**Hand-over note: survey helicopter, after the customer visit**

The customer maps power lines and forest by day and treats small plots in season. Multirotors come down too soon for them. They want an unmanned single-rotor helicopter, 60 a year.

**Work**
- Fly two hours with a laser scanner and a nose camera.
- Lift an 8 kg sprayer, which takes turns with the scanner at the same place. One person swaps them in the field with at most one small key.
- If the power unit stops, the pilot must still steer it down.
- Sites have no mains supply.

**Given equipment**
- Scanner: 0.95 kg, 217 × 90 × 92 mm, 12 W, four M3 threads on 130 × 70 mm. Keep dust and spray off it.
- Satellite antenna: 41 mm across, three M2.5 threads on a 31 mm circle. It stands upright, at least 100 mm to the side of the body and tanks, with nothing fixed above it.
- Gimbal camera: 95 g, two M2.5 threads 20 mm apart.

**Limits**
- Dry mass with scanner and camera: 12 kg at most, since one person lifts it from the van.
- Rotor circle: 2 m at most, for forest clearings.
- In the van, main blades off: 1.9 m long, 0.65 m wide, 0.8 m high.
- At least 75 mm of air under the scanner's housing, for stubble.
- Landings at 3 g with the sprayer full, also while still sliding forward on grass.

**Money and maker**
- Build cost below 12,000 dollars, scanner apart.
- We are a small precision machine shop. There is no budget for steel moulds, and two fitters build every aircraft with hand tools.

---

## What the sprayer asks of the rotor

The aircraft weighs about 8.9 kg dry without camera, scanner and scanner housing. With 8 kg of sprayer and 1.3 kg of fuel it takes off at 18.2 kg, or 179 N. That is the sizing case for power and landing. The survey flight sizes fuel and battery.

I take bought 800 mm blades, 70 mm in chord, on bolts 85 mm from the shaft. The circle is 1.77 m. Longer blades would save power, but the boom and its drive would have to grow with them. At 1,400 rpm the tips run at 130 m/s and the mean lift coefficient is about 0.42, well short of stall at about 1.

Ideal hover power is 179^1.5 / √(2 × 1.225 × 2.46) = 976 W. With blade drag and the tail drive I estimate 12.1 N m at the shaft, still to be tested.

## Choosing the layout

| Question | Chosen | Rejected, and why |
|---|---|---|
| Energy | 29 cc two-stroke, 2.2 kW | Battery: about 0.95 kW for two hours is 1.9 kWh, or 9.5 kg of cells at 200 Wh/kg, against 12 kg for everything |
| Crankshaft | upright, beside the rotor shaft | Level: all the power would have to turn a corner through bevel gears |
| Tail drive | torque tube in the boom | Toothed belt: it needs a tensioning slide and regular adjustment |
| Skin | formed plastic shells | Hand-laid carbon: lighter, but too many hours for two fitters at this cost |
| Leg tubes | drawn aluminium | Carbon tube: lighter, but dearer, and the mass limit is met without it |

## One gear stage, and a rotor that can run on

The engine gives 1.9 N m at 11,200 rpm. A 10-tooth pinion drives an 80-tooth gear, so 8:1 gives 15.2 N m, or about 14.4 after losses. I count on 13 continuously.

The main gear is acetal, module 1.25 and 20 mm wide. Its tooth load in the loaded hover is 12.1 / 0.05 = 242 N, about 29 MPa after the tooth-form factor; its fatigue life when warm is still to be calculated. The steel pinion has a bearing on each side of its teeth. Dowels through the side frames set the gear centres.

A centrifugal clutch lets the engine idle. A 20 N m freewheel sits between main gear and shaft. The tail gear is fixed to the shaft above it, so after an engine stop the rotor still turns the tail. The servos run from a battery, so they work on too.

## A tail just beyond the blades

The tail shaft lies 1,050 mm behind the rotor: 885 for the blade, 155 for the tail rotor and 10 of clearance in plan. Gears of 98 and 21 teeth and two mitre pairs turn it at 6,530 rpm.

The torque tube is 7.94 mm across with a 0.9 mm wall. Whirl speed follows (π/2)√(EI/m)/L². With one middle bearing the spans are 475 mm and it whirls near 5,300 rpm, below running speed. Two bearings leave spans of 320 mm and about 11,700 rpm. They sit in holders on O-rings, so the drive draws out of the boom.

## Holding 2.7 kN at each blade

A blade weighs 264 g, so it pulls 0.264 × 0.475 × 146.6² = 2.7 kN. A needle thrust bearing of 15 kN static rating takes it. The M5 shoulder screw that holds the bearing on its spindle sees 2,700 / 11.7 = 231 MPa in its neck, against about 1,080 at yield in class 12.9; preload and fatigue at the notch have yet to be added. The 6 mm blade bolt works in double shear at 2,700 / (2 × 28.3) = 48 MPa. Slackening it lets the blade fold.

Spinning also twists a blade flat, with at most about 0.83 N m at 19° of pitch, or 28 N on the 30 mm pitch arm. Two blades shared by three servos on 20 mm horns ask 0.37 N m each. The servos give 1.1 continuously and 3.2 at stall. Air loads come on top and need a test. Two more servos of this type work the tail and the throttle.

## Tall legs and one payload socket

The scanner housing hangs between splayed legs of 22 × 1 mm tube. At 3 g the aircraft presses with 536 N. Its weight must lie near the rotor shaft, closer to the rear legs, so each of those takes 536 × 173 / 242 / 2 = 192 N. The cross tubes have a 2 mm wall, and the rear one bends most at its deck clamp: 192 × 196 / 577 = 65 MPa.

One leg may have to take it all. A cross tube with a 1 mm wall would then bend, at 536 × 196 / 331 = 317 MPa, and the aircraft could tip with its rotor turning. With 2 mm it is 536 × 196 / 577 = 182 MPa, against about 240 at yield. The printed elbows are 32 mm across, for 536 × 110 / 2,472 = 24 MPa; at 28 mm they would see about 45, near the limit of nylon. Braces tie front and rear legs for sliding landings.

Housing and sprayer share a threaded ring coupler with electrical contacts. A pin must find its hole before the thread can start, so the contacts always line up. A set screw locks the ring. The coupler's plate hangs on two 12 mm rods, which see about 35 MPa with the sprayer at 3 g.

The antenna stands on a mast off the right rear leg.

## Pieces for sixty aircraft

| Family | Material | Process and what it asks |
|---|---|---|
| Side frames, servo deck | 6061 plate, 3 mm | laser-cut; dowel holes reamed |
| Decks, base, avionics tray | phenolic laminate, 3 mm | routed flat, with windows |
| Legs, skids, boom, mast | 6061 tube | sawn square; no bends |
| Leg fittings, scanner housing, shroud | PA12 | powder-printed; no moulds, free shapes |
| Grips, rotor hub | 7075 | turned or milled, anodised |
| Shafts, pinions | 42CrMo4 | turned, then ground or hobbed |
| Main and tail gears | acetal | turned, hobbed |
| Canopy, boom fairing | ASA | thermoformed in halves, trimmed |
| Fuel tanks | PA6 | rotationally moulded in a cheap tool |

Engine, muffler, blades, servos, mitre gears, bearings, autopilot and radio are bought.

## Leads and fuel lines

A 7.4 V, 20.4 Ah pack feeds a fused power board. Servos, gimbal, scanner and avionics draw about 6.3 A, or 12.6 Ah in two hours. A pack of 13.6 Ah would end that flight with about 1 Ah. Once aged it would run flat in the air, and the steering with it. The antenna lead runs down the leg under two straps to a threaded jack on the scanner housing.

Two tanks of 1.2 litres flank the frames. Their feed and return hoses join below fuel level, which keeps the two levels equal. A sheet shield with 7 mm of air stands between muffler and tank.

## Building it and getting back in

Engine and gear drive are built on the bench, laid on the left frame, dowelled and closed with the right one. The boom slides in, with its drive and tail head in place, to a shoulder that sets the gear mesh. Then come rotor head, avionics, fairing, tanks, legs, mast and canopy; the scanner housing and the blades go on last. Six screws free the canopy.

## Against the brief

| Target | Verdict |
|---|---|
| Two hours' survey | not shown yet: 2.4 litres at about 1.1 litres an hour, for 12.3 kg at take-off, is 2.2 h, which leaves little reserve; to be measured, and above 1.2 litres an hour the tanks must grow. Tanks of 0.9 litre would give about 1.6 h; sprayer flights take 1.8 litres in all |
| 8 kg sprayer | to be tested; 12.1 of 13 N m leaves little for hot days, which must be calculated; a shortfall needs a stronger engine |
| Steering after an engine stop | provided for; to be tested |
| Dry mass 12 kg | met on the estimate, 10.6 kg; to be weighed |
| Rotor 2 m | met, 1.77 m |
| Van space | met: 1.70 m over the tail rotor, 0.55 m wide, 0.71 m high |
| 75 mm under the housing | met, 86 mm below its screw heads |
| Antenna 100 mm clear | not shown with tolerances: 102 mm from the tank as drawn, but 2 mm may not cover the moulded tank and the clamps, so the outrigger must be longer; upright, with only the blades above |
| 3 g landing, also sliding | to be tested; by calculation 65 MPa in the rear cross tube and about 9 in the printed elbows, or 182 and 24 on one leg; the drag of a slide is not in these sums and must be added |
| Swap with one key | to be tested: a ring, one set screw and the antenna lead's threaded plug, both threads turned by hand |
| Dust and spray | gasket and O-ring fitted, but the eight screws through the floor still need seals; to be tested |
| Scanner, antenna and camera as given | met, each held by its own threads |
| No mains on site | open: petrol and a pull starter need none, but a long flight takes 12.6 Ah, which leaves the pack too low for a second, so a charged spare and a charger for the van's 12 V socket must come with each aircraft; neither is in the model yet. Ten screws free the pack, six of them the canopy's |
| 12,000 dollars | not costed, so a priced parts list must come before release; served by bought engine and blades, aluminium tube, formed shells and printed fittings |
| No steel moulds, two fitters | no piece needs a steel mould; the fitters' hours for 60 a year have to be counted |

These weak spots stay open:
- The spur gears run open, so dust will wear them; they need a cover, which the model lacks.
- The payload hangs 52 mm ahead of the rotor shaft, so the sprayer moves the balance forward, and the cells in the nose move it a little further. That must be weighed and trimmed; if the trim runs out, the payload plate must move aft on its rods, which allow 20 mm; beyond that their hangers must move too.

Open points:
- Release waits for the tests, sums and changes named above.
- The spare pack and its charger must be chosen and added to the parts list.

design.py (build123d, millimetres) builds the pieces and their assembly, and ends with product, the parts list, where each made piece names the folder of its shop programs. Its other words: bodies: what moves as one, the first standing still; joins: how the copies of a body hold; joints: a tree, each at 0 in the pose drawn; loops: pins that close a linkage; couples: gears, screws, belts and cables; cables: drawn only; order: each copy with the way it comes from, and how far; show: about six seconds of the product at work; carries: the load of its use; yearly: how many are made in a year; spec: the ratings, loads, sizes and flows of such a product; drives: what moves each axis; tools: tool points with their payload; balances: it walks, flies, swims or balances. Part 1 of 5:

FILE: design.py
"""X forward, y left, the main shaft on z."""
import functools
import math

from build123d import *


def ring_of(radius, count, start=0):
    return [(radius * math.cos(a), radius * math.sin(a)) for a in (math.radians(start + 360 * k / count) for k in range(count))]


def grid(xs, ys):
    return [(x, y) for x in xs for y in ys]


def both(value):
    return (value, -value)


def symmetric(left):
    """An outline from its left half."""
    return [*left, *((p[0], -p[1], *p[2:]) for p in left[::-1])]


# Screw threads: pitch, clearance hole, cap head across, key
PITCH = {2: 0.4, 2.5: 0.45, 3: 0.5, 4: 0.7, 5: 0.8, 6: 1, 8: 1.25}
CLEAR = {2: 2.2, 2.5: 2.7, 3: 3.2, 4: 4.3, 5: 5.3, 6: 6.4}
HEAD = {2: 3.8, 2.5: 4.5, 3: 5.5, 4: 7, 5: 8.5, 6: 10}
KEY = {2: 1.5, 2.5: 2, 3: 2.5, 4: 3, 5: 4, 6: 5}
NUT = {3: (5.5, 4), 4: (7, 5), 5: (8, 6.2)}  # ISO 10511: across flats, height
LEAD_IN = 0.3
PRESS, TIGHT = 0.01, 0.04  # how far a seat lies under a ball bearing (N7), and under a plain ring
BOND = 0.03  # play of a seat that takes retaining compound
PIN_D, SLIP = 3, 0.02  # dowels, and their play where they must come apart
SHEET_T, SHEET_R = 0.8, 1  # baffle and heat shield
LOW = (Align.CENTER, Align.CENTER, Align.MIN)
SIDES = (1, -1)  # left, right

# Bearings: bore, outside, width
B6901, B6800, B608, B688, B686 = (12, 24, 6), (10, 19, 5), (8, 22, 7), (8, 16, 5), (6, 13, 5)
B6706, MR128, MR105 = (30, 37, 4), (8, 12, 3.5), (5, 10, 4)
FLANGE_D, FLANGE_T = 15, 1.1  # of the flanged F686
AXK, F5 = (6, 19, 7.5), (5, 10, 4)  # thrust bearings: AXK0619 needles between two LS0619 washers, and balls
GE12 = (12, 22, 7)  # spherical plain bearing, 18 ball
FREEWHEEL = (16, 22, 16)  # HF1616

# Ball links on M2 screws and M2.5 rods
BALL_D, BALL_STAND, BALL_TOP = 5.5, 4, 2.2
LINK_END, LINK_THREAD = 14, 9
PIVOT_L = 4.2  # shoulder of the pivot screws, round eyes 4 wide

# Servo of the 40 x 20 class, holes 48 x 10
SERVO_L, SERVO_W, SERVO_UP, SERVO_DOWN, SERVO_MID = 40, 20, 8, 20, -10
SERVO_HOLES = [(SERVO_MID + x, y) for x in (24, -24) for y in (5, -5)]
EAR_T, HORN_R, HORN_TOP = 2.5, 20, 14.5
SERVO_BALL = HORN_TOP + BALL_STAND

TUBE_D, TUBE_WALL, CROSS_WALL, FITTING_D, ELBOW_D = 22, 1, 2, 28, 32  # cross tubes and elbows bear a 3 g landing on one leg
SOCKET = TUBE_D + 0.2
LEG_X = (173, -69)
GEAR_X, GEAR_BASE = sum(LEG_X) / 2, LEG_X[0] - LEG_X[1]
ELBOW_Y, CROSS_Z, SPLAY = 145, 350, 17
ELBOW_STOP, ELBOW_CROSS, ELBOW_LEG = 11, 62, 42  # tube ends and socket mouths, from the corner
CROSS_PINCH, LEG_PINCH = ELBOW_CROSS - 14, ELBOW_LEG - 12
BRACE_AT, SKID_AT = 252, 340  # down the leg
TEE_STOP, BRACE_SOCKET = 13, 58
BRACE_PINCH = BRACE_SOCKET - 12
SKID_Z = CROSS_Z - SKID_AT * math.cos(math.radians(SPLAY))
SKID_L, TIP_L, TIP_RISE = 410, 62, 25
FOOT_AT, FOOT_D, FOOT_T = 11, 20, 4  # under the skids' tips
PINCH_OUT, PINCH_W, SLIT = 5, 11, 1.2  # pinch bolts: from the tube's skin, across the ears
RIB, RIB_W, BEAD_W = 1.2, 9, 2.5  # raised bands round a socket: at its pinch bolt, and at its mouth

# Mast on the right rear leg
MAST_D, MAST_Y, MAST_FOOT, MAST_TOP = 20, -273, 260, 470
OUTRIGGER_AT, OUTRIGGER_JOINT = 58, 52  # down the leg; from the leg to where the two fittings meet
OUTRIGGER_Z = CROSS_Z - OUTRIGGER_AT * math.cos(math.radians(SPLAY))
OUTRIGGER_SPAN = -MAST_Y - ELBOW_Y - OUTRIGGER_AT * math.sin(math.radians(SPLAY))
OUTRIGGER_L = 82
KNUCKLE_PINCHES, COLLAR_PINCHES, OUTRIGGER_PINCH = (26, 46), (-4, 9), OUTRIGGER_JOINT - 16
CUP_L, CUP_PINCH = 50, 36  # down from the antenna
ANTENNA_Z, ANTENNA_D, ANTENNA_H, ANTENNA_SCREWS = 492, 41, 61, ring_of(15.5, 3, -75)
STRAPS_AT, STRAP_W = (153, 221), 18  # they hold the antenna lead on the leg

# Deck
PLATE_T = 3
CLAMP_Y, CLAMP_H, CLAMP_T, CLAMP_BOLT, CLAMP_GAP = 44, 22, 8, 15.5, 0.3
SADDLE_Z, DECK_Z = CROSS_Z + CLAMP_H, CROSS_Z - CLAMP_H - PLATE_T
SPACER_IN, SPACER_D, SPACER_L = 8, 9, 20
SPACERS = [*grid([LEG_X[0] - SPACER_IN], both(CLAMP_Y)), *grid([-96], both(47))]
CLAMP_BOLTS = grid([x + d for x in LEG_X for d in both(CLAMP_BOLT)], both(CLAMP_Y))
BASE_Z = SADDLE_Z + PLATE_T + SPACER_L
ROD_D, ROD_Y, ROD_X, ROD_L = 12, 71, -104, 302
HANGER_H, HANGER_T, HANGER_PINCH, HANGER_EAR = 16.5, 10, 10.5, 5
ROD_Z = DECK_Z - HANGER_H
HANGERS, CARRIERS = grid((-52, 157), both(ROD_Y)), grid((-22, 105), both(ROD_Y))
PAYLOAD_Z = ROD_Z - HANGER_H - PLATE_T
GIMBAL_X = 212
GIMBAL_SCREWS = grid([GIMBAL_X], both(10))
WHIP, LEAD_HOLE, LEAD_BORE = (-8, -78), 10, 7
COUPLER_SCREWS = ring_of(20, 4, 45)

# Airframe
INSIDE = 37  # half the room between the side frames
OUTSIDE = INSIDE + PLATE_T
FLOOR_Z, TOP_Z, NOSE_Z, BOOM_Z = BASE_Z + PLATE_T, 570, 512, 530
BAR = 8
RAIL_X, RAIL_SIDE, RAIL_UNDER = (45, 179), (72, 121, 156, 172), (55, 100, 140)
BAR_SCREW_Y = 22
LEVEL_BARS = [(-88, FLOOR_Z + BAR / 2), (122, NOSE_Z - BAR / 2), (256, NOSE_Z - BAR / 2)]
PANEL_X, PANEL_Z, PANEL_BAR, SWITCH_Y = -112, 436, 22, 13
PANEL_BARS = [(PANEL_X + BAR / 2, PANEL_Z + d) for d in both(PANEL_BAR)]
BOOM_D, BOOM_CLAMP_X, BOOM_CLAMP_T, BOOM_CLAMP_SCREWS, BOOM_PINCH, BOOM_EAR = 25, -130, 8, (-14, -3), 17, 7
BOOM_SOCKET_X, BOOM_SOCKET_BACK, BOOM_BOSS, SOCKET_LIP = -82, -92, 16, 1.5
DOWEL_L, DOWEL_X = 8, 8  # dowels through the side frames set the centres of all gears; in the bearing blocks they lie ahead of the screw

# Gears: engine 8 to 1 in module 1.25, tail rotor 4.67 to 1 in module 1
MAIN_MODULE, MAIN_TEETH, PINION_TEETH, PINION_SHIFT = 1.25, 80, 10, 0.4
TAIL_TEETH, TAIL_PINION_TEETH, MITRE_TEETH = 98, 21, 20
ENGINE_X, COUNTER_X = MAIN_MODULE * (MAIN_TEETH + PINION_TEETH) / 2, -(TAIL_TEETH + TAIL_PINION_TEETH) / 2
MITRE_BACK, MITRE_SCREW, MITRE_PASS = 17.5, 14, 22.4  # from the apex; the bore that a mitre gear passes through
HOOD_R, HOOD_WALL, HOOD_TOP, HOOD_FRONT, HOOD_EAR = 13.5, 1.3, 524.7, 6, 3
SHAFT_D, SHAFT_FOOT, SHAFT_TOP = 12, 504, 685
SLIDE_D, SLIDE_Z = SHAFT_D - 0.04, 572  # above its bearings the shaft is ground under size, so that the swash ball slides
BLOCK_T, LOWER_Z, UPPER_Z = 10, 512, 560  # the blocks' faces toward each other
FREEWHEEL_Z, FREEWHEEL_HUB_D, BUSH_L = 522.5, 28, 2
FREEWHEEL_L = FREEWHEEL[2] + 2 * BUSH_L
MAIN_GEAR_Z, MAIN_GEAR_T, MAIN_WEB, MAIN_RECESS, MAIN_SCREW_R = 525.5, 20, 6, 86, 17.5
MAIN_WEB_Z = MAIN_GEAR_Z + (MAIN_GEAR_T - MAIN_WEB) / 2
TAIL_GEAR_Z, TAIL_GEAR_T, TAIL_WEB, TAIL_SCREW_R, GEAR_HUB_D = 547, 5, 4, 14, 20
GEAR_BOLT_Z, GEAR_BOLT_D, GEAR_BOLT_L = 556, 4, 26
COLLAR_SCREW_Z, PINION_SCREW_Z, FLAT, FLAT_L = 517, 556, 0.5, 5
CLUTCH_BLOCK_T, CLUTCH_BLOCK_SCREW = 14, 9
PINION_Z, PINION_T, PINION_THREAD, PINION_SPIGOT = 525, 21, (-12.5, -5), (9, 3)

# Engine, 29 cc; it turns anticlockwise seen from above
ENGINE_Z, ENGINE_H, ENGINE_SPIGOT, CYLINDER_Z, CARB_X, CARB_Z = 468, 56, 40, -24, 52, -16
MOUNT_T, MOUNT_SCREW = 6, 17
ENGINE_BOLTS, SHROUD_SCREWS = ring_of(27, 4, 45), grid(both(28), both(32.5))
STARTER_CUP, STARTER_DEPTH = 30, 10
EXHAUST_Y, MUFFLER_Y = 36, 78
MUFFLER_BOLTS = [(CARB_X, CYLINDER_Z + d) for d in both(18)]
SHIELD_X, SHIELD_Y, SHIELD_Z, SHIELD_FLANGE = (56, 150), (43, 84), (412, 476.8), (88, 146, 501)
SHIELD_SCREWS = grid((96, 138), [496])
THROTTLE_AXIS, THROTTLE_Z = (CARB_X, -70), 6
FAN_Z, FAN_D, FAN_H, FAN_HUB_D, FAN_HUB_H, FAN_NUT, FAN_BLADES = ENGINE_Z + 9.5, 66, 16, 32, 27.5, 19.5, 8
CLUTCH_D, CLUTCH_T, CLUTCH_GAP, CLUTCH_SINK, PILOT_D = 46, 7, 0.3, 2, 19
SHOE_ROOT, SHOE_SHIFT, SHOE_SLOT, SHOE_ARC = 2.1, 4.5, 2.6, (-14, 150)
CLUTCH_Z, CLUTCH_SCREWS = FAN_Z + FAN_HUB_H, ring_of(12.7, 2, 90)
PILOT_Z = CLUTCH_Z + CLUTCH_T - B686[2]
PILOT_PLAY = 0.02  # the pinion's tip (6 f8) slides into the 686 pilot bearing
BELL_D, BELL_H, LINER_D, LINER_H, MAGNETS = 52, 13, 49, 8, ring_of(20, 2, 90)
BELL_Z, SENSOR = CLUTCH_Z - 0.5, (ENGINE_X + 10, 521)
SHROUD_H, SHROUD_POST, SHROUD_WALL, SHROUD_INLET, SHROUD_SKIRT = 22, 24.5, 1.6, 54, 7  # from the upper mount
DUCT_X, DUCT_Y, BAFFLE_HOLE, BAFFLE_SCREWS = 100, 32, 20, grid((50, 88), [22])  # in the engine's frame
BAFFLE = [(DUCT_X + SHEET_T, 26), (36, 26, 3), (36, 2, 3), (68, 2, 3), (68, -48, 3), (DUCT_X + SHEET_T, -48)]

# Servos
MOUNT_L, MOUNT_H, SERVO_MOUNT_T, SWASH_SERVO_UP = 56, 23, 6, 14
THROTTLE_SERVO = (222, 468)
TAIL_SERVO, TAIL_TRAY_SCREWS = (-92, 0, 481.5), (-106, -58)

# Tanks, 1.2 litres each; the left one mirrors the right
PAD, PAD_T, PAD_SQUEEZE, PAD_Y = (60, 22), 3, 0.4, 60  # each tank lies between two rubber pads
TANK_IN, TANK_OUT, SUMP_OUT, TANK_FRONT, TANK_TOP, TANK_UNDER, TANK_FLOOR = 43, 150, 76, 32, 493, 417, FLOOR_Z + PAD_T - PAD_SQUEEZE
TANK_SIDE = [(TANK_FRONT, TANK_TOP), (-150, TANK_TOP), (-102, TANK_FLOOR), (TANK_FRONT, TANK_FLOOR)]
TANK_WALL = 2
TANK_R, SIGHT_X, SIGHT_Z, SIGHT_DEPTH = 9, (-35, -21), (431, 478), 1
HOSE_CLIP = (82, 473)
FEED_Y, RETURN_Y, BRANCH = Vector(78, -80, 401), Vector(70, -73, 408), Vector(-7, 4.5, -3.5)  # where the left tank's hoses join
FRAME_CLIPS, FLOOR_CLIPS = grid((-25, 22), [561.5]), grid((-10, 120), [-40.5])  # for the cables
FILLER, FILLER_D, STOPPER, STOPPER_D = (-97, 98), 22, (-25.5, 104), 12
TANK_POSTS, TANK_POST = grid((-70, -3), [413]), (5, 35)  # x and z of the sleeves moulded through the sump; the posts that stand in them
SLEEVE_D, SLEEVE_MOUTH, TANK_BUSH = 7, 11, (10, 3, 8)  # the bush: its flange, and its length in the sleeve
SLEEVE_END = OUTSIDE + TANK_POST[1] - TANK_BUSH[1]
STAY_T, STAY_R, STAY_Z = 1.5, 1.5, TANK_TOP + PAD_T - PAD_SQUEEZE

# Main head; x runs along a blade from the shaft, its leading edge toward -y
HUB_Z, ROTOR_TURN, BLADE_BOLT = 694, 24.5, 85
HUB_D, HUB_HALF, STEM_X, STEM_Y, STEM_H = 26, 27, 12, 11, 30
DAMPER_D, DAMPER_L, O_RING, O_RING_X = 15.2, 8, (10, 3), (17.2, 13.8)
GRIP_D, FORK_D, FORK_FLAT, GRIP_IN, FORK_ROOT, GRIP_END = 25, 29, 13.2, 28.5, 60, 97
OUTER_BEARING = 44.5
THRUST_AT = OUTER_BEARING + B6800[2] + 0.5
SPINDLE_WASHER, SPINDLE_SHOULDER = 1.6, 10  # each blade pulls with 2.7 kN through needles on a shoulder screw
SPINDLE_HALF = THRUST_AT + AXK[2] + SPINDLE_WASHER - SPINDLE_SHOULDER
BLADE_PIN, BLADE_SHOULDER, BLADE_BOLT_HEAD, BLADE_BUSH, BLADE_BUSH_HEAD = 6, 30, 2, 9, (12, 2.1)
ARM_FLAT, ARM_PAD, ARM_W, ARM_SCREWS, PITCH_R = 10.7, 5.4, 7, (36.5, 41.5), 30  # the arm is keyed into a slot of the grip
DRIVER_PIVOT, DRIVER_ARM, DRIVER_LINK, DRIVER_W = -20, 34, 33, 5
DRIVER_BUSH, FORK_CHEEK, FORK_DEPTH, FORK_PIN, FORK_ROD = DRIVER_W + 0.8, 2.5, 8, 10, 16

# Swashplate
SWASH_Z, INNER_BALL_R, OUTER_BALL_R, OUTER_Z = 630, 26, 36, -9
SERVO_ANGLES, STAY_ANGLE = (60, 180, 300), 220
SERVO_Z = TOP_Z + PLATE_T + SWASH_SERVO_UP
STAY_LUG, STAY_PIN = (33, 39), 16  # the pin lies at the height of the swash ball's centre, so that tilting doesn't turn the ring
POST_R, POST_T, POST_SLOT, POST_SCREWS, POST_BORE, POST_DEPTH = 45, 8, 19, both(5), BALL_D + 0.05, 41

# Tail; the rotor's z points inboard, the way it pulls
TAIL_X, TAIL_HUB_Y = -1050, -60
COUNTER_TURN = 180 - ROTOR_TURN * TAIL_TEETH / TAIL_PINION_TEETH
TAIL_TURN = COUNTER_TURN - 36
BOOM_END, TUBE_END, STUB_END, STUB_PIN, BOOM_LOCK = 21, 26, 52, 40, 27.5  # from the apex of each mitre pair
TORQUE_TUBE, HOLDER_X, HOLDER_L = (7.94, 6.14), (-390, -710), 14  # drawn tube 5/16 inch with a wall of 0.9
HOLDER_RING, HOLDER_GROOVE, HOLDER_RINGS = (19, 2), (19.6, 2.6), (3.3, 10.7)
CASE_Y, CASE_Z, CASE_BACK, CASE_NECK, CASE_FRONT, CASE_R = 24, 13.5, -20, 13, 47, 16  # the neck lies under the fairing
CASE_PLAN = symmetric([(CASE_BACK, 14, 1), (-10, CASE_Y, 3), (9, CASE_Y, 2), (CASE_NECK, 18, 0)])
CASE_ROOM, CASE_WALL, LID_SCREWS = symmetric([(-12, 17.7), (11.5, 17.7)]), 1.5, [(-16, 0), *grid([4], both(21))]
CLIP_Y = CASE_Y + FLANGE_T
CASE_EAR, CASE_FOOT, CASE_SLIT, CASE_PINCHES = 12, 24, 7, grid((31, 43), [-20])
CASE_SAW, CASE_SAW_END = 50, (34, -33)  # the slit runs out behind the plug's flange, so the gears' room stays shut
BRACKET_SCREWS = [(7, 0), (-7, 0)]
TAIL_GRIP_D, TAIL_GRIP_IN, TAIL_OUTER, TAIL_FORK, TAIL_BOLT, TAIL_FLAT, TAIL_HORN = 15, 9, 14.5, 27, 36, 7, 11
TAIL_THRUST = TAIL_OUTER + MR105[2] + 0.5
TAIL_LINK, YOKE_T = 15, 6
TAIL_BALL = Vector(TAIL_GRIP_IN - BALL_STAND, -TAIL_HORN, 0)
SLIDER_AT = TAIL_LINK + YOKE_T / 2 + 0.5
SLIDER_IN = 5
SLIDER_Y, SLIDER_ARM = TAIL_HUB_Y + SLIDER_AT + SLIDER_IN, 14  # the crank forks round the slider and pushes it at two pins, in line with the shaft
CRANK_A, CRANK_B, CRANK_T, CRANK_GAP, CRANK_WEB = 24, 29, 4, SLIDER_ARM + 0.1, (-12.5, -7.5)
CRANK_PIVOT = Vector(TAIL_X - CRANK_A, SLIDER_Y, BOOM_Z)
PUSHROD_D, PUSHROD_GAP, PUSHROD_END = 5, 18, 40
CRANK_BALL = CRANK_PIVOT + (0, CRANK_B, -CRANK_GAP - CRANK_T - BALL_STAND)
TAIL_HORN_BALL = Vector(TAIL_SERVO[0], TAIL_SERVO[1] - HORN_R, TAIL_SERVO[2] + SERVO_BALL)
GUARD = [(47, -16.4, 1), (47, -26), (-47, -194, 6), (-66, -192, 6), (-6, -30), (18, -28), (18, -16.4, 1)]
GUARD_WINDOWS = [[(35, -36), (-1, -37), (-17, -82), (13, -73)], [(7, -82), (-21, -91), (-57, -186, 2.2), (-51, -187, 2.2)]]

# Canopy. Rows: x, crown, hump over the crown, where the hump meets the dome (0 to 1), then
# half-width and height of the valley, of the cheek ridge and of the belly's edge, and the keel.
SKIN = 1.2
CANOPY = [
    (-130, 606, 42, 0.57, 54, 546, 61, 488, 54, 470, 430),
    (-60, 617, 46, 0.58, 61, 548, 70, 466, 60, 446, 404),
    (10, 627, 38, 0.57, 66, 542, 77, 447, 65, 426, 385),
    (75, 632, 24, 0.5, 70, 530, 82, 432, 68, 411, 375),
    (135, 628, 8, 0.34, 71, 510, 84, 423, 69, 406, 371),
    (190, 619, 0, 0.22, 71, 488, 83, 421, 68, 406, 372),
    (250, 603, 0, 0.22, 68, 473, 78, 427, 63, 415, 378),
    (310, 580, 0, 0.22, 59, 464, 66, 434, 55, 425, 387),
    (370, 551, 0, 0.22, 46, 456, 50, 441, 44, 435, 403),
    (425, 519, 0, 0.22, 31, 456, 32, 449, 30, 445, 423),
    (465, 490, 0, 0.22, 17, 462, 17, 458, 16, 455, 442),
    (483, 474, 0, 0.22, 8, 463, 8, 461, 7.6, 459, 452),
    (490, 464.5, 0, 0.22, 2, 462.4, 2, 461.8, 1.9, 461.2, 459.5)]
CREASE = 2.5  # length over which a crease is rounded
ENGINE_BAYS = {-1: [(163, 406), (152, 426), (152, 480), (44, 501)],
               1: [(176, 405), (172, 426), (172, 500), (44, 503)]}  # the left one stands clear of the muffler's shield
CANOPY_TRIMS = {side: [(500, 360), (262, 360), (236, 384), (204, 402), *bay, (-112, 504), (-125, 574), (-113, 592), (-101, 628), (-114, 638, 2),
                       (-42, 645), (24, 649), (74, 647), (86, 680), (500, 680)] for side, bay in ENGINE_BAYS.items()}
TRIM_R = 6.5
STUDS = [(-9, 582), (-82, 527), (189, 470)]  # x and z of the canopy screws
GROMMET_HOLE = 7

# Boom fairing. Rows: x, half-width, top, widest line, bottom.
FAIRING = [(-1045, 20, 550, 524, 501), (-1010, 21, 551, 523, 499), (-970, 22, 551, 524, 500), (-920, 23, 552, 526, 500),
           (-790, 26, 552, 525, 492), (-500, 35, 557, 521, 473), (-260, 44, 560, 520, 461), (-108, 48, 562, 520, 458)]
DISC_X = -320  # disc antenna on the boom
FAIRING_TRIM = [(-118, 580), (-118, 497), (-150, 497), (-150, 440), (-996, 440), (-1002, 502), (-1036, 503), (-1036, 580),
                (DISC_X - 7, 580), (DISC_X - 7, 557), (DISC_X + 7, 557), (DISC_X + 7, 580)]
KEY_HOLES = [(BOOM_CLAMP_X, BOOM_Z + BOOM_PINCH), *((TAIL_X + x, BOOM_Z + z) for x, z in (*CASE_PINCHES, (BOOM_LOCK, 0)))]  # in the left half
FORMER_X, GUIDE_D = (-175, -520, -860), 7.4  # they also keep the pushrod from buckling
FORMER_T, FORMER_RIM, GLUE_LINE, SEAM = 10, 2.5, 0.15, 0.2
FIN = [(-1030, 545), (-1024, 585, 4), (-984, 585, 8), (-930, 545)]
FIN_T = 6
DISC_D, DISC_Z, PEDESTAL_D = 66, 573, 42

# Blades, bought as matched pairs of moulded carbon. Rows: distance from the bolt, leading edge, trailing edge, thickness.
MAIN_BLADE = [(-20, -24, 44, 24), (8, -23, 44, 22), (36, -23, 46, 14), (72, -23, 47, 9), (110, -23, 47, 8.4), (750, -23, 47, 8.4),
              (772, -21, 47, 8), (786, -13, 47, 6.6), (795, 2, 47, 4.8), (800, 26, 47, 2.4)]
MAIN_PLAN = [(-16, -16, 16), (14, -16, 100), (75, -25, 0), (810, -25, 0), (810, 50, 0), (80, 50, 0), (44, 24, 60), (18, 16, 40), (-16, 16, 15.9)]
TAIL_BLADE = [(-9, -13, 20, 10), (4, -12, 20, 9), (14, -11, 21, 5.6), (26, -11, 21, 4.2), (40, -11, 21, 4), (96, -11, 21, 4),
              (104, -9, 21, 3.8), (112, 0, 21, 2.8), (119, 12, 21, 1.6)]
TAIL_PLAN = [(-7, -7, 7), (6, -7, 20), (26, -12, 0), (125, -12, 0), (125, 23, 0), (26, 23, 0), (8, 7, 12), (-7, 7, 6.9)]
TRAILING_EDGE = 0.8
WEIGHT_D, WEIGHT_ENDS = 4, [(x, -18.5, 0) for x in (90, 750)]  # lead in the nose balances the main blade at 29 % of its chord
MAIN_ROOT, TAIL_ROOT = 14, 5

# Pod and its coupler; the pod's origin is the middle of its seam. Facets: a point and the outward normal
POD_Z, POD_TOP, POD_FLOOR, POD_WALL, POD_GASKET, POD_LIP = 138, 66, -50, 1.6, 2, 6
GASKET_T = 3  # closed-cell foam, squeezed by a third
POD_BACK, POD_NOSE, POD_HALF, POD_R, POD_DIP = 139, 141, 78, 5, 3
POD_FRONT, POD_SLOPE, POD_CHIN = ((137, 0, 8), (15, 0, 7)), ((25, 0, POD_TOP), (36, 0, 101)), ((POD_NOSE, 0, -22), (28, 0, -22))
POD_SIDES = [((0, POD_HALF, 0), (0, 1, 0.06)), ((100, POD_HALF, 0), (10, 41, 2)), ((-POD_BACK, 0, 0), (-1, 0, 0.07)), ((POD_NOSE, 0, 0), (1, 0, 0)), ((-POD_BACK, 70, 0), (-1, 1, 0.06))]
POD_UPPER = [((0, 0, POD_TOP), (0, 0, 1)), ((-135, 0, 57), (-1, 0, 1.3)), ((0, 74.6, 55), (0, 0.7, 1)), POD_SLOPE, POD_FRONT, ((17, 75, 45), (0.17, 0.85, 0.5))]
POD_VALLEY = [((25, 0, POD_TOP - POD_DIP), (-36, 0, -101)), ((25, 36, POD_TOP - POD_DIP), (-36, 40, -101))]
POD_LOWER = [((0, 0, POD_FLOOR), (0, 0, -1)), ((0, POD_HALF, -24), (0, 2, -1)), ((-POD_BACK, 0, -20), (-3, 0, -1)), POD_CHIN]
POD_SCOOP = [((0, 0, -21), (0, 0, 1)), ((88, 0, -21), (-1, 0, 0.5)), ((0, 38, -21), (0, -1, 0.2))]
POD_SCREWS = grid((-116, 56), both(58))
SCANNER_SCREWS, SCANNER_Z = grid((-85, 45), both(35)), POD_FLOOR + 5
FRONT_PANE, CHIN_PANE, PANE_T = [(9, 57), (-8, 45), (-8, -45), (9, -57)], [(12, 29), (-14, 29), (-14, -29), (12, -29)], 1.5
STEM_D, STEM_SCREWS, SOCKET_Z, RING_D, COUPLER_THREAD = 37, ring_of(13, 4, 45), 242, 54, 44
THREAD_L, COUPLER_PIN, PIN_L, PIN_OUT = 7, 15.5, 16, 8  # the pin must find its hole before the thread can start
COUPLER_GROOVE = (30, 3, 1)  # its height, width and depth
STEM_BORE, COUPLER_BORE, SPIGOT_H, CONTACTS_H, FLANGE_R, RING_SCREW_Z = 16, 24, 6, 8, 20.8, -2
STEM_SEAL, STEM_STEP, SMA = (34, 1.5), 1.2, 6.35  # O-ring and its room; 1/4-36 thread

# Gimbal camera
GIMBAL_BOX, CAMERA_Z = 16, 279

# Avionics
TRAY_Z = NOSE_Z + PLATE_T
AUTOPILOT, AUTOPILOT_X, GEL_T = (56, 46, 24), 156, 4
BOARD, BOARD_X, BOARD_T, STANDOFF = (84, 76), 258, 1.6, 6
BOARD_HOLES, MAIN_FUSE = grid(both(38), both(34)), (-19, 15)
SOCKETS = {"battery": (-36, 17), "autopilot": (-36, -6), "left swash servo": (-25, 32), "rear swash servo": (-11, 32), "tail servo": (3, 32), "payload": (15, 32),
           "magneto": (27, 32), "throttle servo": (-25, -32), "right swash servo": (-11, -32), "gimbal": (3, -32), "main switch": (15, -32)}
RADIO, RADIO_X = (36, 50, 16), 332
PACK, PACK_X, BOX_WALL, BOX_PLAY = (76, 70, 58), 316, 1.6, 0.5
FOAM, FOAM_GAP = (68, 62, 6), 4  # it presses the pack onto the floor of its box
BOX_SCREWS, BOX_EAR = grid(both(PACK[0] / 2 + 6), both(14)), 11.5


def outline(points, radius=0):
    """A polygon with rounded corners; a point's third value is its own radius."""
    points = [(Vector(p[0], p[1]), p[2] if len(p) > 2 else radius) for p in points]
    if sum(a.cross(b).Z for (a, _), (b, _) in zip(points, points[1:] + points[:1])) < 0:
        points.reverse()
    edges, ends = [], []
    for k, (corner, r) in enumerate(points):
        u, v = ((points[j % len(points)][0] - corner).normalized() for j in (k - 1, k + 1))
        half = math.radians(u.get_angle(v)) / 2
        ends.append([corner + w * (r / math.tan(half)) for w in (u, v)])
        if r:
            edges.append(Edge.make_three_point_arc(ends[-1][0], corner + (u + v).normalized() * (r / math.sin(half) - r), ends[-1][1]))
    edges += [Edge.make_line(a[1], b[0]) for a, b in zip(ends, ends[1:] + ends[:1]) if (a[1] - b[0]).length > 1e-6]
    face = Face(Wire(edges))
    return face if face.normal_at().Z > 0 else -face


def prism(plane, sketch, start, end, mode=Mode.ADD):
    """Extrudes a sketch from start to end along the plane's normal."""
    extrude(plane.offset(start) * sketch, amount=end - start, dir=plane.z_dir, mode=mode)


def block(x, y, z, mode=Mode.ADD):
    """A box between two x, two y and two z."""
    add(Solid.make_box(*(abs(b - a) for a, b in (x, y, z)), Plane((min(x), min(y), min(z)))), mode=mode)


def rod(start, end, d, mode=Mode.ADD):
    way = Vector(end) - Vector(start)
    add(Solid.make_cylinder(d / 2, way.length, Plane(start, z_dir=way)), mode=mode)


def turned(profile, plane=Plane.XY, mode=Mode.ADD):
    """Revolves a profile of (radius, height) about the plane's normal."""
    revolve(Plane(plane.origin, plane.x_dir, -plane.y_dir) * outline(profile), Axis(plane.origin, plane.z_dir), mode=mode)


def holes(plane, spots, d, depth=None):
    """Holes that go in from the plane, against its normal; without a depth, right through."""
    start, length = (-depth, depth) if depth else (-1000, 2000)
    add([Solid.make_cylinder(d / 2, length, Plane(plane.from_local_coords((*spot, start)), plane.x_dir, plane.z_dir)) for spot in spots], mode=Mode.SUBTRACT)


def tapped(plane, spots, m, depth):
    """Blind threads, drilled three pitches deeper."""
    holes(plane, spots, m, depth)
    holes(plane, spots, round((m - PITCH[m]) * 20) / 20, depth + 3 * PITCH[m])


def doweled(plane, spots, depth):
    """Reamed holes for dowels, drilled a little deeper."""
    holes(plane, spots, PIN_D, depth)
    holes(plane, spots, PIN_D - 0.2, depth + 0.6)


def seat(plane, spot, d, depth):
    """A bearing seat or bore with its lead-in."""
    turned([(0, 0), (d / 2 + LEAD_IN, 0), (d / 2, -LEAD_IN), (d / 2, -depth), (0, -depth)],
           Plane(plane.from_local_coords(spot), plane.x_dir, plane.z_dir), Mode.SUBTRACT)


def facing(origin, normal, x=None):
    """A plane at a point, with its z along the normal."""
    normal = Vector(normal).normalized()
    return Plane(origin, x or ((0, 1, 0) if abs(normal.X) > 0.9 else Vector(1, 0, 0) - normal * normal.X), normal)


def at(origin, normal=(0, 0, 1), x=None):
    """A place for a copy: its origin, and where its z and x point."""
    return facing(origin, normal, x).location


def tube(d, bore, length):
    with BuildPart() as piece:
        Cylinder(d / 2, length, align=LOW)
        if bore:
            Hole(bore / 2)
    return piece.part


def socket(key, top, depth):
    prism(Plane.XY, outline(ring_of(key / math.sqrt(3), 6)), top - depth, top, Mode.SUBTRACT)


def shank(m, length):
    return [(m / 2, 0), (m / 2, 0.12 * m - length), (0.38 * m, -length), (0, -length)]


@functools.cache
def make_cap_screw(m, length):
    with BuildPart() as screw:
        turned([(0, m), (HEAD[m] / 2 - m / 10, m), (HEAD[m] / 2, 0.9 * m), (HEAD[m] / 2, 0), *shank(m, length)])
        socket(KEY[m], m, 0.55 * m)
    return screw.part


@functools.cache
def make_button_screw(m, length):
    with BuildPart() as screw:
        turned([(0, 0.55 * m), (0.5 * m, 0.55 * m), (0.95 * m, 0.1 * m), (0.95 * m, 0), *shank(m, length)])
        socket(0.64 * m, 0.55 * m, 0.35 * m)
    return screw.part


def make_set_screw(m, length):
    with BuildPart() as screw:
        turned([(0, 0), *shank(m, length)])
        socket(m / 2, 0, m / 2)
    return screw.part


def make_shoulder_screw(d, m, thread):
    """The origin lies where the shoulder seats."""
    with BuildPart() as screw:
        turned([(0, PIVOT_L + 2), (d / 2 + 1, PIVOT_L + 2), (d / 2 + 1, PIVOT_L), (d / 2, PIVOT_L), (d / 2, 0), *shank(m, thread)])
        socket(KEY[m], PIVOT_L + 2, 1.4)
    return screw.part


def make_fitted_screw(shoulder, head=4.5):
    """Shoulder 6 and thread M5, as in ISO 7379; the origin lies where the shoulder ends."""
    with BuildPart() as screw:
        turned([(0, shoulder + head), (5, shoulder + head, 0.5), (5, shoulder), (3, shoulder), (3, 0), (1.93, 0), (1.93, -1.8), (2.5, -2.4), *shank(5, 9.5)[1:]])
        socket(3, shoulder + head, 2.5)
    return screw.part


def make_tapping_screw():
    with BuildPart() as screw:
        turned([(0, 2.4), (2.75, 2.4, 1), (2.75, 0), (1.45, 0), (1.45, -7.2), (0.3, -9.5), (0, -9.5)])
        socket(2, 2.4, 1.4)
    return screw.part


def make_nut(m, flats, height):
    with BuildPart() as nut:
        prism(Plane.XY, outline(ring_of(flats / math.sqrt(3), 6)), 0, height)
        Hole(m / 2)
    return nut.part


@functools.cache
def make_lock_nut(m):
    flats, height = NUT[m]
    with BuildPart() as nut:
        prism(Plane.XY, outline(ring_of(flats / math.sqrt(3), 6)), 0, 0.8 * m)
        turned([(0, 0), (0.47 * flats, 0), (0.47 * flats, height, 0.5), (0, height)])
        Hole(m / 2)
    return nut.part


def make_broaching_nut(height):
    with BuildPart() as nut:
        turned([(1.5, height), (2.8, height), (2.8, 0), (2.12, 0), (2.12, -1.5), (1.5, -1.5)])
    return nut.part


def make_insert():
    with BuildPart() as insert:
        turned([(1.5, 0), (2, 0), (2, -4), (1.5, -4)])
    return insert.part


def make_e_clip(groove, outside, thick):
    with BuildPart() as clip:
        add(tube(outside, groove, thick))
        prism(Plane.XY, outline([(0, 0.42 * groove), (0, -0.42 * groove), (outside, -0.5 * groove), (outside, 0.5 * groove)]), 0, thick, Mode.SUBTRACT)
    return clip.part


def race(size):
    """Diameter at which the two rings of a bearing meet."""
    return round(size[0] + 0.32 * (size[1] - size[0]), 1)


@functools.cache
def make_inner_ring(size):
    return tube(race(size), size[0], size[2])


@functools.cache
def make_outer_ring(size):
    _, d, width = size
    with BuildPart() as ring:
        add(tube(d, race(size) + 0.1, width))
        chamfer(ring.edges().filter_by(GeomType.CIRCLE).group_by(SortBy.RADIUS)[-1], 0.2)
    return ring.part


def make_flanged_ring():
    _, d, width = B686
    with BuildPart() as ring:
        add(make_outer_ring(B686))
        turned([(d / 2 - 0.5, width - FLANGE_T), (FLANGE_D / 2, width - FLANGE_T), (FLANGE_D / 2, width), (d / 2 - 0.5, width)])
    return ring.part


def make_housing_washer(size, share=0.7):
    """The race of a thrust bearing that turns with the grip, with its cage."""
    return tube(size[1], size[0] + 0.2, share * size[2])


def make_shaft_washer(size, share=0.7):
    with BuildPart() as washer:
        turned([(r, size[2] * z) for r, z in ((size[0] / 2, share + 0.01), (size[1] / 2 - 0.1, share + 0.01), (size[1] / 2 - 0.1, 1), (size[0] / 2, 1))])
    return washer.part


def make_o_ring(bore, cord):
    with BuildPart() as ring:
        Torus((bore + cord) / 2, cord / 2)
    return ring.part


@functools.cache
def make_link_ball():
    with BuildPart() as ball:
        Sphere(BALL_D / 2)
        block(both(3), both(3), (BALL_TOP, 3), Mode.SUBTRACT)
        turned([(0, -2), (1.6, -2), (1.6, -3.2), (2.1, -BALL_STAND), (0, -BALL_STAND)])
        Hole(1.05)
    return ball.part


def ball_eye(length):
    """The eye of a nylon link round its ball, with a flat stem along x."""
    Cylinder(4, 2.6)
    block((0, length), both(2), both(1.3))
    Sphere(BALL_D / 2 + 0.03, mode=Mode.SUBTRACT)


@functools.cache
def make_link_end():
    with BuildPart() as end:
        ball_eye(6)
        turned([(0, 3.6), (1.3, 3.6), (2.3, 5.5), (2.3, LINK_END), (0, LINK_END)], Plane.YZ)
        holes(Plane.YZ.offset(LINK_END), [(0, 0)], 2.5, LINK_THREAD)
    return end.part


def make_tail_link():
    """A ball at the origin and a plain eye at its length."""
    with BuildPart() as link:
        ball_eye(TAIL_LINK)
        rod((TAIL_LINK, 0, -2), (TAIL_LINK, 0, 2), 6.4)
        holes(Plane.XY, [(TAIL_LINK, 0)], 3.06)
    return link.part


def make_threaded_rod(length, m=2.5):
    with BuildPart() as piece:
        rod((0, 0, 0), (0, 0, -length), m)
    return piece.part


@functools.cache
def make_servo():
    with BuildPart() as case:
        with BuildSketch(Plane.XY.offset(-SERVO_DOWN)):
            with Locations((SERVO_MID, 0)):
                RectangleRounded(SERVO_L, SERVO_W, 2.5)
        extrude(amount=SERVO_DOWN + SERVO_UP)
        with BuildSketch():
            with Locations((SERVO_MID, 0)):
                RectangleRounded(SERVO_L + 14, SERVO_W - 2, 2)
        extrude(amount=EAR_T)
        rod((0, 0, SERVO_UP), (0, 0, SERVO_UP + 1.5), 13)
        holes(Plane.XY, SERVO_HOLES, CLEAR[2.5])
        holes(Plane.XY.offset(SERVO_UP + 1.5), [(0, 0)], 6, 6)
    return case.part


@functools.cache
def make_servo_output():
    """The 25-tooth spline with its aluminium horn and horn screw."""
    with BuildPart() as output:
        rod((0, 0, SERVO_UP - 4.4), (0, 0, HORN_TOP), 5.9)
        rod((0, 0, SERVO_UP + 1.7), (0, 0, HORN_TOP), 10)
        prism(Plane.XY, outline([(0, 4.5), (-HORN_R - 3, 3, 2.5), (-HORN_R - 3, -3, 2.5), (0, -4.5)]), HORN_TOP - 3, HORN_TOP)
        turned([(0, HORN_TOP), (2.8, HORN_TOP), (1.5, HORN_TOP + 1.5), (0, HORN_TOP + 1.5)])
        holes(Plane.XY, [(-HORN_R, 0)], 2)
    return output.part


def gear_outline(teeth, shift=0.0, module=1, backlash=0.1):
    """Involute teeth of 20 degrees, the first on +x."""
    pitch, angle = teeth / 2, math.radians(20)
    base, tip, root = pitch * math.cos(angle), pitch + 1 + shift, pitch - 1.25 + shift

    def half(r):
        a = math.acos(min(base / r, 1))
        return (math.pi / 2 + 2 * shift * math.tan(angle) - backlash / module) / teeth + math.tan(angle) - angle - math.tan(a) + a
    start = max(base, root + 0.35)
    flank = [(root, half(start) + 0.16 / root), *((r, half(r)) for r in (start + (tip - start) * k / 3 for k in range(4)))]
    points = [(r, 2 * math.pi * k / teeth + way * a) for k in range(teeth) for way in (-1, 1) for r, a in flank[::-way]]
    points = [Vector(math.cos(a), math.sin(a)) * (r * module) for r, a in points]
    flanks = [points[k:k + 5] for k in range(0, len(points), 5)]
    return Face(Wire([edge for a, b in zip(flanks, flanks[1:] + flanks[:1]) for edge in (Edge.make_spline(a), Edge.make_line(a[-1], b[0]))]))


def eased(rows, count):
    """Rows at even steps, on curves that pass through the given ones and never overshoot them."""
    steps = [math.hypot(b[0] - a[0], b[1] - a[1]) for a, b in zip(rows, rows[1:])]
    rates = [[(v - u) / h for u, v in zip(a, b)] for a, b, h in zip(rows, rows[1:], steps)]
    slopes = [rates[0], *([2 * p * q / (p + q) if p * q > 0 else 0 for p, q in zip(a, b)] for a, b in zip(rates, rates[1:])), rates[-1]]
    out = []
    for i in range(count):
        s, k = i * sum(steps) / (count - 1), 0
        while k < len(steps) - 1 and s > steps[k]:
            s, k = s - steps[k], k + 1
        t, h = s / steps[k], steps[k]
        out.append([(1 + 2 * t) * (1 - t) ** 2 * a + t * (1 - t) ** 2 * h * p + t * t * (3 - 2 * t) * b + t * t * (t - 1) * h * q
                    for a, b, p, q in zip(rows[k], rows[k + 1], slopes[k], slopes[k + 1])])
    return out


def row_at(rows, x):
    """The row between two given ones."""
    a, b = next(((a, b) for a, b in zip(rows, rows[1:]) if x <= b[0]), rows[-2:])
    return [u + (v - u) * (x - a[0]) / (b[0] - a[0]) for u, v in zip(a, b)]


def split_curve(points, t):
    """The two parts of a Bezier curve, before and after t."""
    before, after = [], []
    while points:
        before, after = [*before, points[0]], [points[-1], *after]
        points = [a + (b - a) * t for a, b in zip(points, points[1:])]
    return before, after


def softened(curves):
    """A chain of Bezier curves with its creases rounded."""
    kept = []
    for k, curve in enumerate(curves):
        first, last = (min(CREASE / (3 * (a - b).length), 0.25) for a, b in (curve[:2], curve[2:]))
        if k < len(curves) - 1:
            curve = split_curve(curve, 1 - last)[0]
        kept.append(split_curve(curve, first)[1] if k else curve)
    chain = kept[:1]
    for a, b in zip(kept, kept[1:]):
        reach = (b[0] - a[3]).length / 3
        chain += [[a[3], a[3] + (a[3] - a[2]).normalized() * reach, b[0] - (b[1] - b[0]).normalized() * reach, b[0]], b]
    return chain


def canopy_curves(x, crown, hump, meet, valley_y, valley_z, ridge_y, ridge_z, belly_y, belly_z, keel):
    """The canopy's left outline at x: hump, dome, cheek, undercheek and belly."""
    def at(y, z):
        return Vector(x, y, z)

    def straight(a, b):
        return [a + (b - a) * (k / 3) for k in range(4)]
    valley, ridge, belly = at(valley_y, valley_z), at(ridge_y, ridge_z), at(belly_y, belly_z)
    top, dome = split_curve([at(0, crown), at(0.69 * valley_y, crown - 0.05 * valley_y), at(1.04 * valley_y, valley_z + 0.6 * (crown - valley_z)), valley], meet)
    full = min(hump / 25, 1)
    top = [top[0] + (0, 0, hump), top[1] + (0, (0.85 * top[3].Y - top[1].Y) * full, hump - 2 * full),
           top[2] + (0, (0.9 * top[3].Y - top[2].Y) * full, hump), top[3]]
    under = [belly, at(0.93 * belly_y, belly_z - 0.62 * (belly_z - keel)), at(0.5 * belly_y, keel + 0.05 * belly_y), at(0, keel)]
    cheek = [valley, at(ridge_y - 0.05 * (ridge_y - valley_y), valley_z - 0.13 * (valley_z - ridge_z)), at(ridge_y - 0.15 * (ridge_y - valley_y), (valley_z + ridge_z) / 2), ridge]
    return softened([top, dome, cheek, straight(ridge, belly), under])


def fairing_curves(x, half, top, widest, bottom):
    """The fairing's left outline at x."""
    return [[Vector(x, y, z) for y, z in curve] for curve in (
        [(0, top), (0.62 * half, top - 0.05 * half), (half, widest + 0.62 * (top - widest)), (half, widest)],
        [(half, widest), (half, widest - 0.8 * (widest - bottom)), (0.8 * half, bottom + 0.06 * half), (0, bottom)])]


def inset(rows, wall, ways):
    """The rows of the room inside a wall; ways says which way each column moves."""
    out = []
    for k, row in enumerate(rows):
        a, b = rows[max(k - 1, 0)], rows[min(k + 1, len(rows) - 1)]
        out.append([v + way * wall * math.hypot(1, (q - p) / (b[0] - a[0])) for v, way, p, q in zip(row, ways, a, b)])
    return out


def canopy_rows(wall=0):
    rows = eased(CANOPY, 44)
    if not wall:
        return rows
    rows = inset(rows[:-1], wall, (0, -1, 0, 0, -1, 0, -1, 0, -1, 0, 1))
    return [*rows, [CANOPY[-1][0] - wall - 0.2, *CANOPY[-1][1:]]]


def fairing_rows(wall=0, count=40):
    return inset(eased(FAIRING, count), wall, (0, -1, -1, 0, 1))


def half_body(outlines, past):
    """A solid lofted through left outlines, carried on past the centre plane with draft."""
    wires = []
    for curves in outlines:
        top, keel = curves[0][0], curves[-1][3]
        corners = [keel, keel + (0, -past, -0.08 * past), top + (0, -past, 0.08 * past), top]
        wires.append(Wire([*(Edge.make_bezier(*c) for c in curves), *(Edge.make_line(a, b) for a, b in zip(corners, corners[1:]))]))
    return Solid.make_loft(wires)


@functools.cache
def canopy_body(wall=0, past=2):
    return half_body([canopy_curves(*row) for row in canopy_rows(wall)], past)


@functools.cache
def fairing_body(wall=0, past=2):
    return half_body([fairing_curves(*row) for row in fairing_rows(wall)], past)


def canopy_y(x, z):
    """Half-width of the canopy."""
    line = [split_curve(c, k / 30)[1][0] for c in canopy_curves(*row_at(canopy_rows(), x)) for k in range(31)]
    return min(line, key=lambda p: abs(p.Z - z)).Y


def canopy_half(side):
    with BuildPart() as shell:
        add(canopy_body())
        add(canopy_body(SKIN, 4), mode=Mode.SUBTRACT)
        prism(Plane.XZ, outline(CANOPY_TRIMS[side], TRIM_R), -100, 0, Mode.INTERSECT)
        holes(Plane.XZ, STUDS, GROMMET_HOLE)
    return shell.part


def make_left_canopy():
    return canopy_half(1)


def make_right_canopy():
    return mirror(canopy_half(-1), Plane.XZ)


@functools.cache
def fairing_half():
    with BuildPart() as shell:
        add(fairing_body())
        add(fairing_body(SKIN, 4), mode=Mode.SUBTRACT)
        prism(Plane.XZ, outline(FAIRING_TRIM, TRIM_R), -60, -GLUE_LINE / 2, Mode.INTERSECT)
    return shell.part


def make_left_fairing():
    with BuildPart() as shell:
        add(fairing_half())
        holes(Plane.XZ, KEY_HOLES, GROMMET_HOLE)
    return shell.part


def make_right_fairing():
    return mirror(fairing_half(), Plane.XZ)

def make_former(x):
    """A ring that carries the fairing on the boom, with ways for the pushrod and a cable."""
    def walls(wall):
        rows = [row_at(fairing_rows(wall, 200), x + d) for d in (0, FORMER_T)]
        left = [fairing_curves(*row) for row in rows]
        return Solid.make_loft([Wire([Edge.make_bezier(*(Vector(p.X - x, side * p.Y, p.Z - BOOM_Z) for p in c)) for c in half for side in SIDES]) for half in left])
    _, half, top, _, bottom = row_at(fairing_rows(SKIN), x)
    front, rear = TAIL_HORN_BALL + (0, 0.7, 0), CRANK_BALL - (0, 0.5, 0)  # the middle of the rod's sideways swing
    _, rod_y, rod_z = front + (rear - front) * ((x - front.X) / (rear.X - front.X)) - (0, 0, BOOM_Z)
    with BuildPart() as former:
        block((0, FORMER_T), both(60), both(80))
        add(walls(SKIN + FORMER_RIM), mode=Mode.SUBTRACT)
        rod((0, 0, 0), (FORMER_T, 0, 0), BOOM_D + 4)
        block((0, 3), both(half - 2), both(1.5))
        block((0, 3), both(1.5), (bottom + 2 - BOOM_Z, top - 2 - BOOM_Z))
        prism(Plane.YZ, outline([(1, -10), (rod_y - 7, 0), (rod_y - 7, rod_z - 7, 5), (1, rod_z - 7)]), 0, 3)
        add(walls(SKIN + GLUE_LINE), mode=Mode.INTERSECT)
        holes(Plane.YZ, [(0, 0)], BOOM_D + 0.2)
        holes(Plane.YZ, [(rod_y, rod_z)], GUIDE_D)
    return former.part


def on_fairing(piece):
    """What stands above the fairing of a piece on its centre line."""
    left = split(piece, Plane.XZ, Keep.BOTTOM) - fairing_body(-SEAM)
    return left + mirror(left, Plane.XZ)


def make_fin():
    with BuildPart() as fin:
        prism(Plane.XZ, outline(FIN), -FIN_T / 2, FIN_T / 2)
        fillet(fin.edges().filter_by(lambda e: abs(e.center().Y) > 1 and e.center().Z > FIN[0][1] + 1), 2.4)
    return on_fairing(fin.part)


def make_pedestal():
    with BuildPart() as pedestal:
        turned([(5, -24), (PEDESTAL_D / 2 + 2, -24), (PEDESTAL_D / 2, -5), (PEDESTAL_D / 2 + 5, 0), (PEDESTAL_D / 2 - 5, 0), (PEDESTAL_D / 2 - 5, -8), (5, -8)],
               Plane((DISC_X, 0, DISC_Z)))
    return on_fairing(pedestal.part)


def make_disc_antenna():
    with BuildPart() as antenna:
        turned([(0, 0), (DISC_D / 2, 0, 1), (DISC_D / 2, 7, 5), (DISC_D / 4, 12, 40), (0, 12)])
    return antenna.part


def aerofoil(x, lead, trail, thick):
    """Control points of the upper half of a symmetric section."""
    chord, edge = trail - lead, TRAILING_EDGE / 2
    return [Vector(x, lead + chord * along, edge * along + (thick / 2 - 0.3 * edge) * up)
            for along, up in ((0, 0), (0, 0.86), (0.2, 1.42), (0.58, 0.86), (1, 0))]


def make_blade(rows, plan, root, bolt):
    def wire(row):
        upper = aerofoil(*row)
        lower = [Vector(p.X, p.Y, -p.Z) for p in upper]
        return Wire([Edge.make_bezier(*upper), Edge.make_line(upper[-1], lower[-1]), Edge.make_bezier(*lower[::-1])])
    with BuildPart() as blade:
        for part in (eased(rows[:5], 12), rows[4:6], eased(rows[5:], 10)):  # root, constant part, tip
            add(Solid.make_loft([wire(row) for row in part]))
        prism(Plane.XY, outline(plan), -root / 2, root / 2, Mode.INTERSECT)
        holes(Plane.XY, [(0, 0)], bolt)
    return blade.part


def make_nose_weight():
    with BuildPart() as weight:
        rod(*WEIGHT_ENDS, WEIGHT_D)
    return weight.part


def make_main_blade():
    with BuildPart() as blade:
        add(make_blade(MAIN_BLADE, MAIN_PLAN, MAIN_ROOT, BLADE_PIN + 0.05))
        add(make_nose_weight(), mode=Mode.SUBTRACT)
        rod(WEIGHT_ENDS[1], Vector(WEIGHT_ENDS[1]) + (50, 0, 0), 1.5, Mode.SUBTRACT)  # vent at the tip
    return blade.part


def make_tail_blade():
    return make_blade(TAIL_BLADE, TAIL_PLAN, TAIL_ROOT, 3.1)


def bands(axis, d, pinches, mouth=None):
    """Raised bands round a socket of outside diameter d."""
    for z in pinches:
        prism(axis, Face(Wire.make_circle(d / 2 + RIB)), z - RIB_W / 2 + 0.5, z + RIB_W / 2 - 0.5)
    if mouth:
        prism(axis, Face(Wire.make_circle(d / 2 + RIB / 2)), mouth - BEAD_W, mouth)


def pinch(axis, d, start, end, places, cross=True):
    """Ears on the x side of a socket for tube d along the plane's z, slit from start to end."""
    out = d / 2 + PINCH_OUT
    side = Plane(axis.origin, axis.x_dir, -axis.y_dir)
    for z in places:
        prism(side, outline([(d / 2 + 1, z - 4.5), (out + 4.5, z - 4.5, 4.4), (out + 4.5, z + 4.5, 4.4), (d / 2 + 1, z + 4.5)]), -PINCH_W / 2, PINCH_W / 2)
        add(Solid.make_cylinder(CLEAR[3] / 2 + 0.1, 2 * PINCH_W, Plane(side.from_local_coords((out, z, -PINCH_W)), z_dir=side.z_dir)), mode=Mode.SUBTRACT)
        for way in SIDES:
            prism(side, Pos(out, z) * Face(Wire.make_circle(3.4)), way * PINCH_W / 2, way * 2 * PINCH_W, Mode.SUBTRACT)
    prism(side, outline([(0, start), (d, start), (d, end), (0, end)]), -SLIT / 2, SLIT / 2, Mode.SUBTRACT)
    if cross:
        prism(axis, outline([(2, -d), (d, -d), (d, d), (2, d)]), start, start + SLIT, Mode.SUBTRACT)


def pinch_places(place, axis, d, z):
    """Where the screw and the nut of a pinch lie."""
    return [place * axis.location * at((d / 2 + PINCH_OUT, way * PINCH_W / 2, z), (0, way, 0)) for way in SIDES]


def leg_axis(down):
    """In a fitting whose x points inboard: z down the leg, x outboard."""
    s, c = math.sin(math.radians(SPLAY)), math.cos(math.radians(SPLAY))
    return Plane((-s * down, 0, -c * down), (-c, 0, s), (-s, 0, -c))


ALONG_X = Plane((0, 0, 0), (0, 0, 1), (1, 0, 0))
UNDER_X = Plane((0, 0, 0), (0, 0, -1), (1, 0, 0))


def make_elbow():
    leg = leg_axis(0)
    with BuildPart() as elbow:
        with BuildLine() as path:
            FilletPolyline((ELBOW_CROSS, 0, 0), (0, 0, 0), leg.z_dir * ELBOW_LEG, radius=20)
        with BuildSketch(ALONG_X.offset(ELBOW_CROSS)):
            Circle(ELBOW_D / 2)
        sweep(path=path.line)
        knee = leg.from_local_coords((-12, 0, ELBOW_LEG - 3))
        prism(Plane.XZ, outline([(8, -8), (ELBOW_CROSS - 6, -12), (16, -22, 20), (knee.X, knee.Z)]), -3, 3)
        for axis, mouth, place, slit in ((ALONG_X, ELBOW_CROSS, CROSS_PINCH, 34), (leg, ELBOW_LEG, LEG_PINCH, 24)):
            bands(axis, ELBOW_D, [place], mouth)
            pinch(axis, TUBE_D, mouth - slit, mouth, [place], False)
        seat(ALONG_X.offset(ELBOW_CROSS), (0, 0), SOCKET, ELBOW_CROSS - ELBOW_STOP)
        seat(leg.offset(ELBOW_LEG), (0, 0), SOCKET, ELBOW_LEG - ELBOW_STOP)
    return elbow.part


def make_brace_tee():
    with BuildPart() as tee:
        turned([(0, 20), (FITTING_D / 2, 20), (FITTING_D / 2 + 1, -12), (FITTING_D / 2 + 1, -37), (0, -37)])
        rod((0, 0, 0), (BRACE_SOCKET, 0, 0), FITTING_D - 1)
        bands(ALONG_X, FITTING_D - 1, [BRACE_PINCH - 20, BRACE_PINCH], BRACE_SOCKET)
        bands(Plane.XY.reverse(), FITTING_D + 2, [], 37)
        pinch(ALONG_X, TUBE_D, BRACE_SOCKET - 24, BRACE_SOCKET, [BRACE_PINCH])
        seat(ALONG_X.offset(BRACE_SOCKET), (0, 0), SOCKET, BRACE_SOCKET - TEE_STOP)
        seat(Plane.XY.offset(20), (0, 0), SOCKET, 60)
    return tee.part


def make_skid_tee():
    mouth = leg_axis(-50).reverse()
    with BuildPart() as tee:
        rod((0, -24, 0), (0, 24, 0), FITTING_D + 1)
        rod((0, 0, 0), mouth.origin, FITTING_D)
        seat(mouth, (0, 0), SOCKET, 50 - TEE_STOP)
        seat(Plane.XZ.offset(24), (0, 0), SOCKET, 50)
    return tee.part


def make_skid_tip():
    rise = Vector(math.cos(math.radians(TIP_RISE)), 0, math.sin(math.radians(TIP_RISE)))
    end = facing(Vector(10, 0, 0) + rise * (TIP_L - 10), rise, (0, 1, 0))
    with BuildPart() as tip:
        with BuildLine() as path:
            FilletPolyline((0, 0, 0), (10, 0, 0), end.origin - rise * 20, radius=36)
        with BuildSketch(ALONG_X):
            Circle(TUBE_D / 2)
        sweep(path=path.line)
        turned([(0, -4), (6, -4), (FOOT_D / 2 + 0.5, FOOT_T + 3 - SKID_Z), (FOOT_D / 2 + 0.5, FOOT_T - SKID_Z), (0, FOOT_T - SKID_Z)], Plane((FOOT_AT, 0, 0)))
        with BuildSketch(ALONG_X):
            Circle(TUBE_D / 2 - 3)
        sweep(path=path.line, mode=Mode.SUBTRACT)
        turned([(0, 0), (FITTING_D / 2, 0, 3), (FITTING_D / 2, -24, 2), (9.5, -24), (9.5, -3), (0, -3)], end)
        turned([(7.5, 0), (TUBE_D / 2 - TUBE_WALL - 0.1, 0), (TUBE_D / 2 - TUBE_WALL - 0.1, -19.5), (9.4, -20), (7.5, -20)], ALONG_X)
    return tip.part


def make_leg():
    return tube(TUBE_D, TUBE_D - 2 * TUBE_WALL, SKID_AT - TEE_STOP - ELBOW_STOP)


def make_cross_tube():
    return tube(TUBE_D, TUBE_D - 2 * CROSS_WALL, 2 * (ELBOW_Y - ELBOW_STOP))


def make_brace():
    return tube(TUBE_D, TUBE_D - 2 * TUBE_WALL, GEAR_BASE - 2 * TEE_STOP)


def make_skid():
    return tube(TUBE_D, TUBE_D - 2 * TUBE_WALL, SKID_L)


def make_mast():
    return tube(MAST_D, MAST_D - 2 * TUBE_WALL, MAST_TOP - MAST_FOOT)


def make_mast_plug():
    r = MAST_D / 2 - TUBE_WALL
    with BuildPart() as plug:
        turned([(2, -1.5), (MAST_D / 2, -1.5, 1), (MAST_D / 2, 0), (r, 0), (r, 7), (r - 1, 8), (r - 2, 8), (r - 2, 0), (2, 0)])
    return plug.part


def make_outrigger():
    return tube(MAST_D, MAST_D - 2 * TUBE_WALL, OUTRIGGER_L)


def make_payload_rod():
    return tube(ROD_D, ROD_D - 2 * TUBE_WALL, ROD_L)


OUTBOARD = Plane((0, 0, 0), (0, 0, 1), (-1, 0, 0))
COLLAR = Plane((0, 0, 0), (0, -1, 0), leg_axis(0).z_dir)


def make_mast_clamp():
    with BuildPart() as clamp:
        prism(COLLAR, Face(Wire.make_circle(FITTING_D / 2 + 0.5)), -13, 15)
        prism(OUTBOARD, Face(Wire.make_circle(MAST_D / 2 + 2.4)), 0, OUTRIGGER_JOINT)
        pinch(COLLAR, TUBE_D, -13, 15, COLLAR_PINCHES, False)
        pinch(OUTBOARD, MAST_D, OUTRIGGER_JOINT - 26, OUTRIGGER_JOINT, [OUTRIGGER_PINCH])
        seat(COLLAR.offset(15), (0, 0), SOCKET, 40)
        holes(COLLAR, [(0, 0)], SOCKET)
        seat(OUTBOARD.offset(OUTRIGGER_JOINT), (0, 0), MAST_D + 0.2, OUTRIGGER_JOINT - (OUTRIGGER_SPAN - TEE_STOP - OUTRIGGER_L))
    return clamp.part


UPRIGHT = Plane((0, 0, 0), (-1, 0, 0), (0, 0, 1))


def make_mast_knuckle():
    reach = OUTRIGGER_SPAN - OUTRIGGER_JOINT - 0.5
    with BuildPart() as knuckle:
        Cylinder(MAST_D / 2 + 3, 15)
        turned([(0, 0), (7, 0), (7, 10), (MAST_D / 2 + 3, 14), (MAST_D / 2 + 3, reach), (0, reach)], UNDER_X)
        knuckle_slit = (KNUCKLE_PINCHES[0] - 8, reach)
        pinch(UNDER_X, MAST_D, *knuckle_slit, KNUCKLE_PINCHES)
        pinch(UPRIGHT, MAST_D, -8, 8, [0], False)
        seat(Plane.XY.offset(7.5), (0, 0), MAST_D + 0.2, 20)
        seat(UNDER_X.offset(reach), (0, 0), MAST_D + 0.2, reach - TEE_STOP)
    return knuckle.part
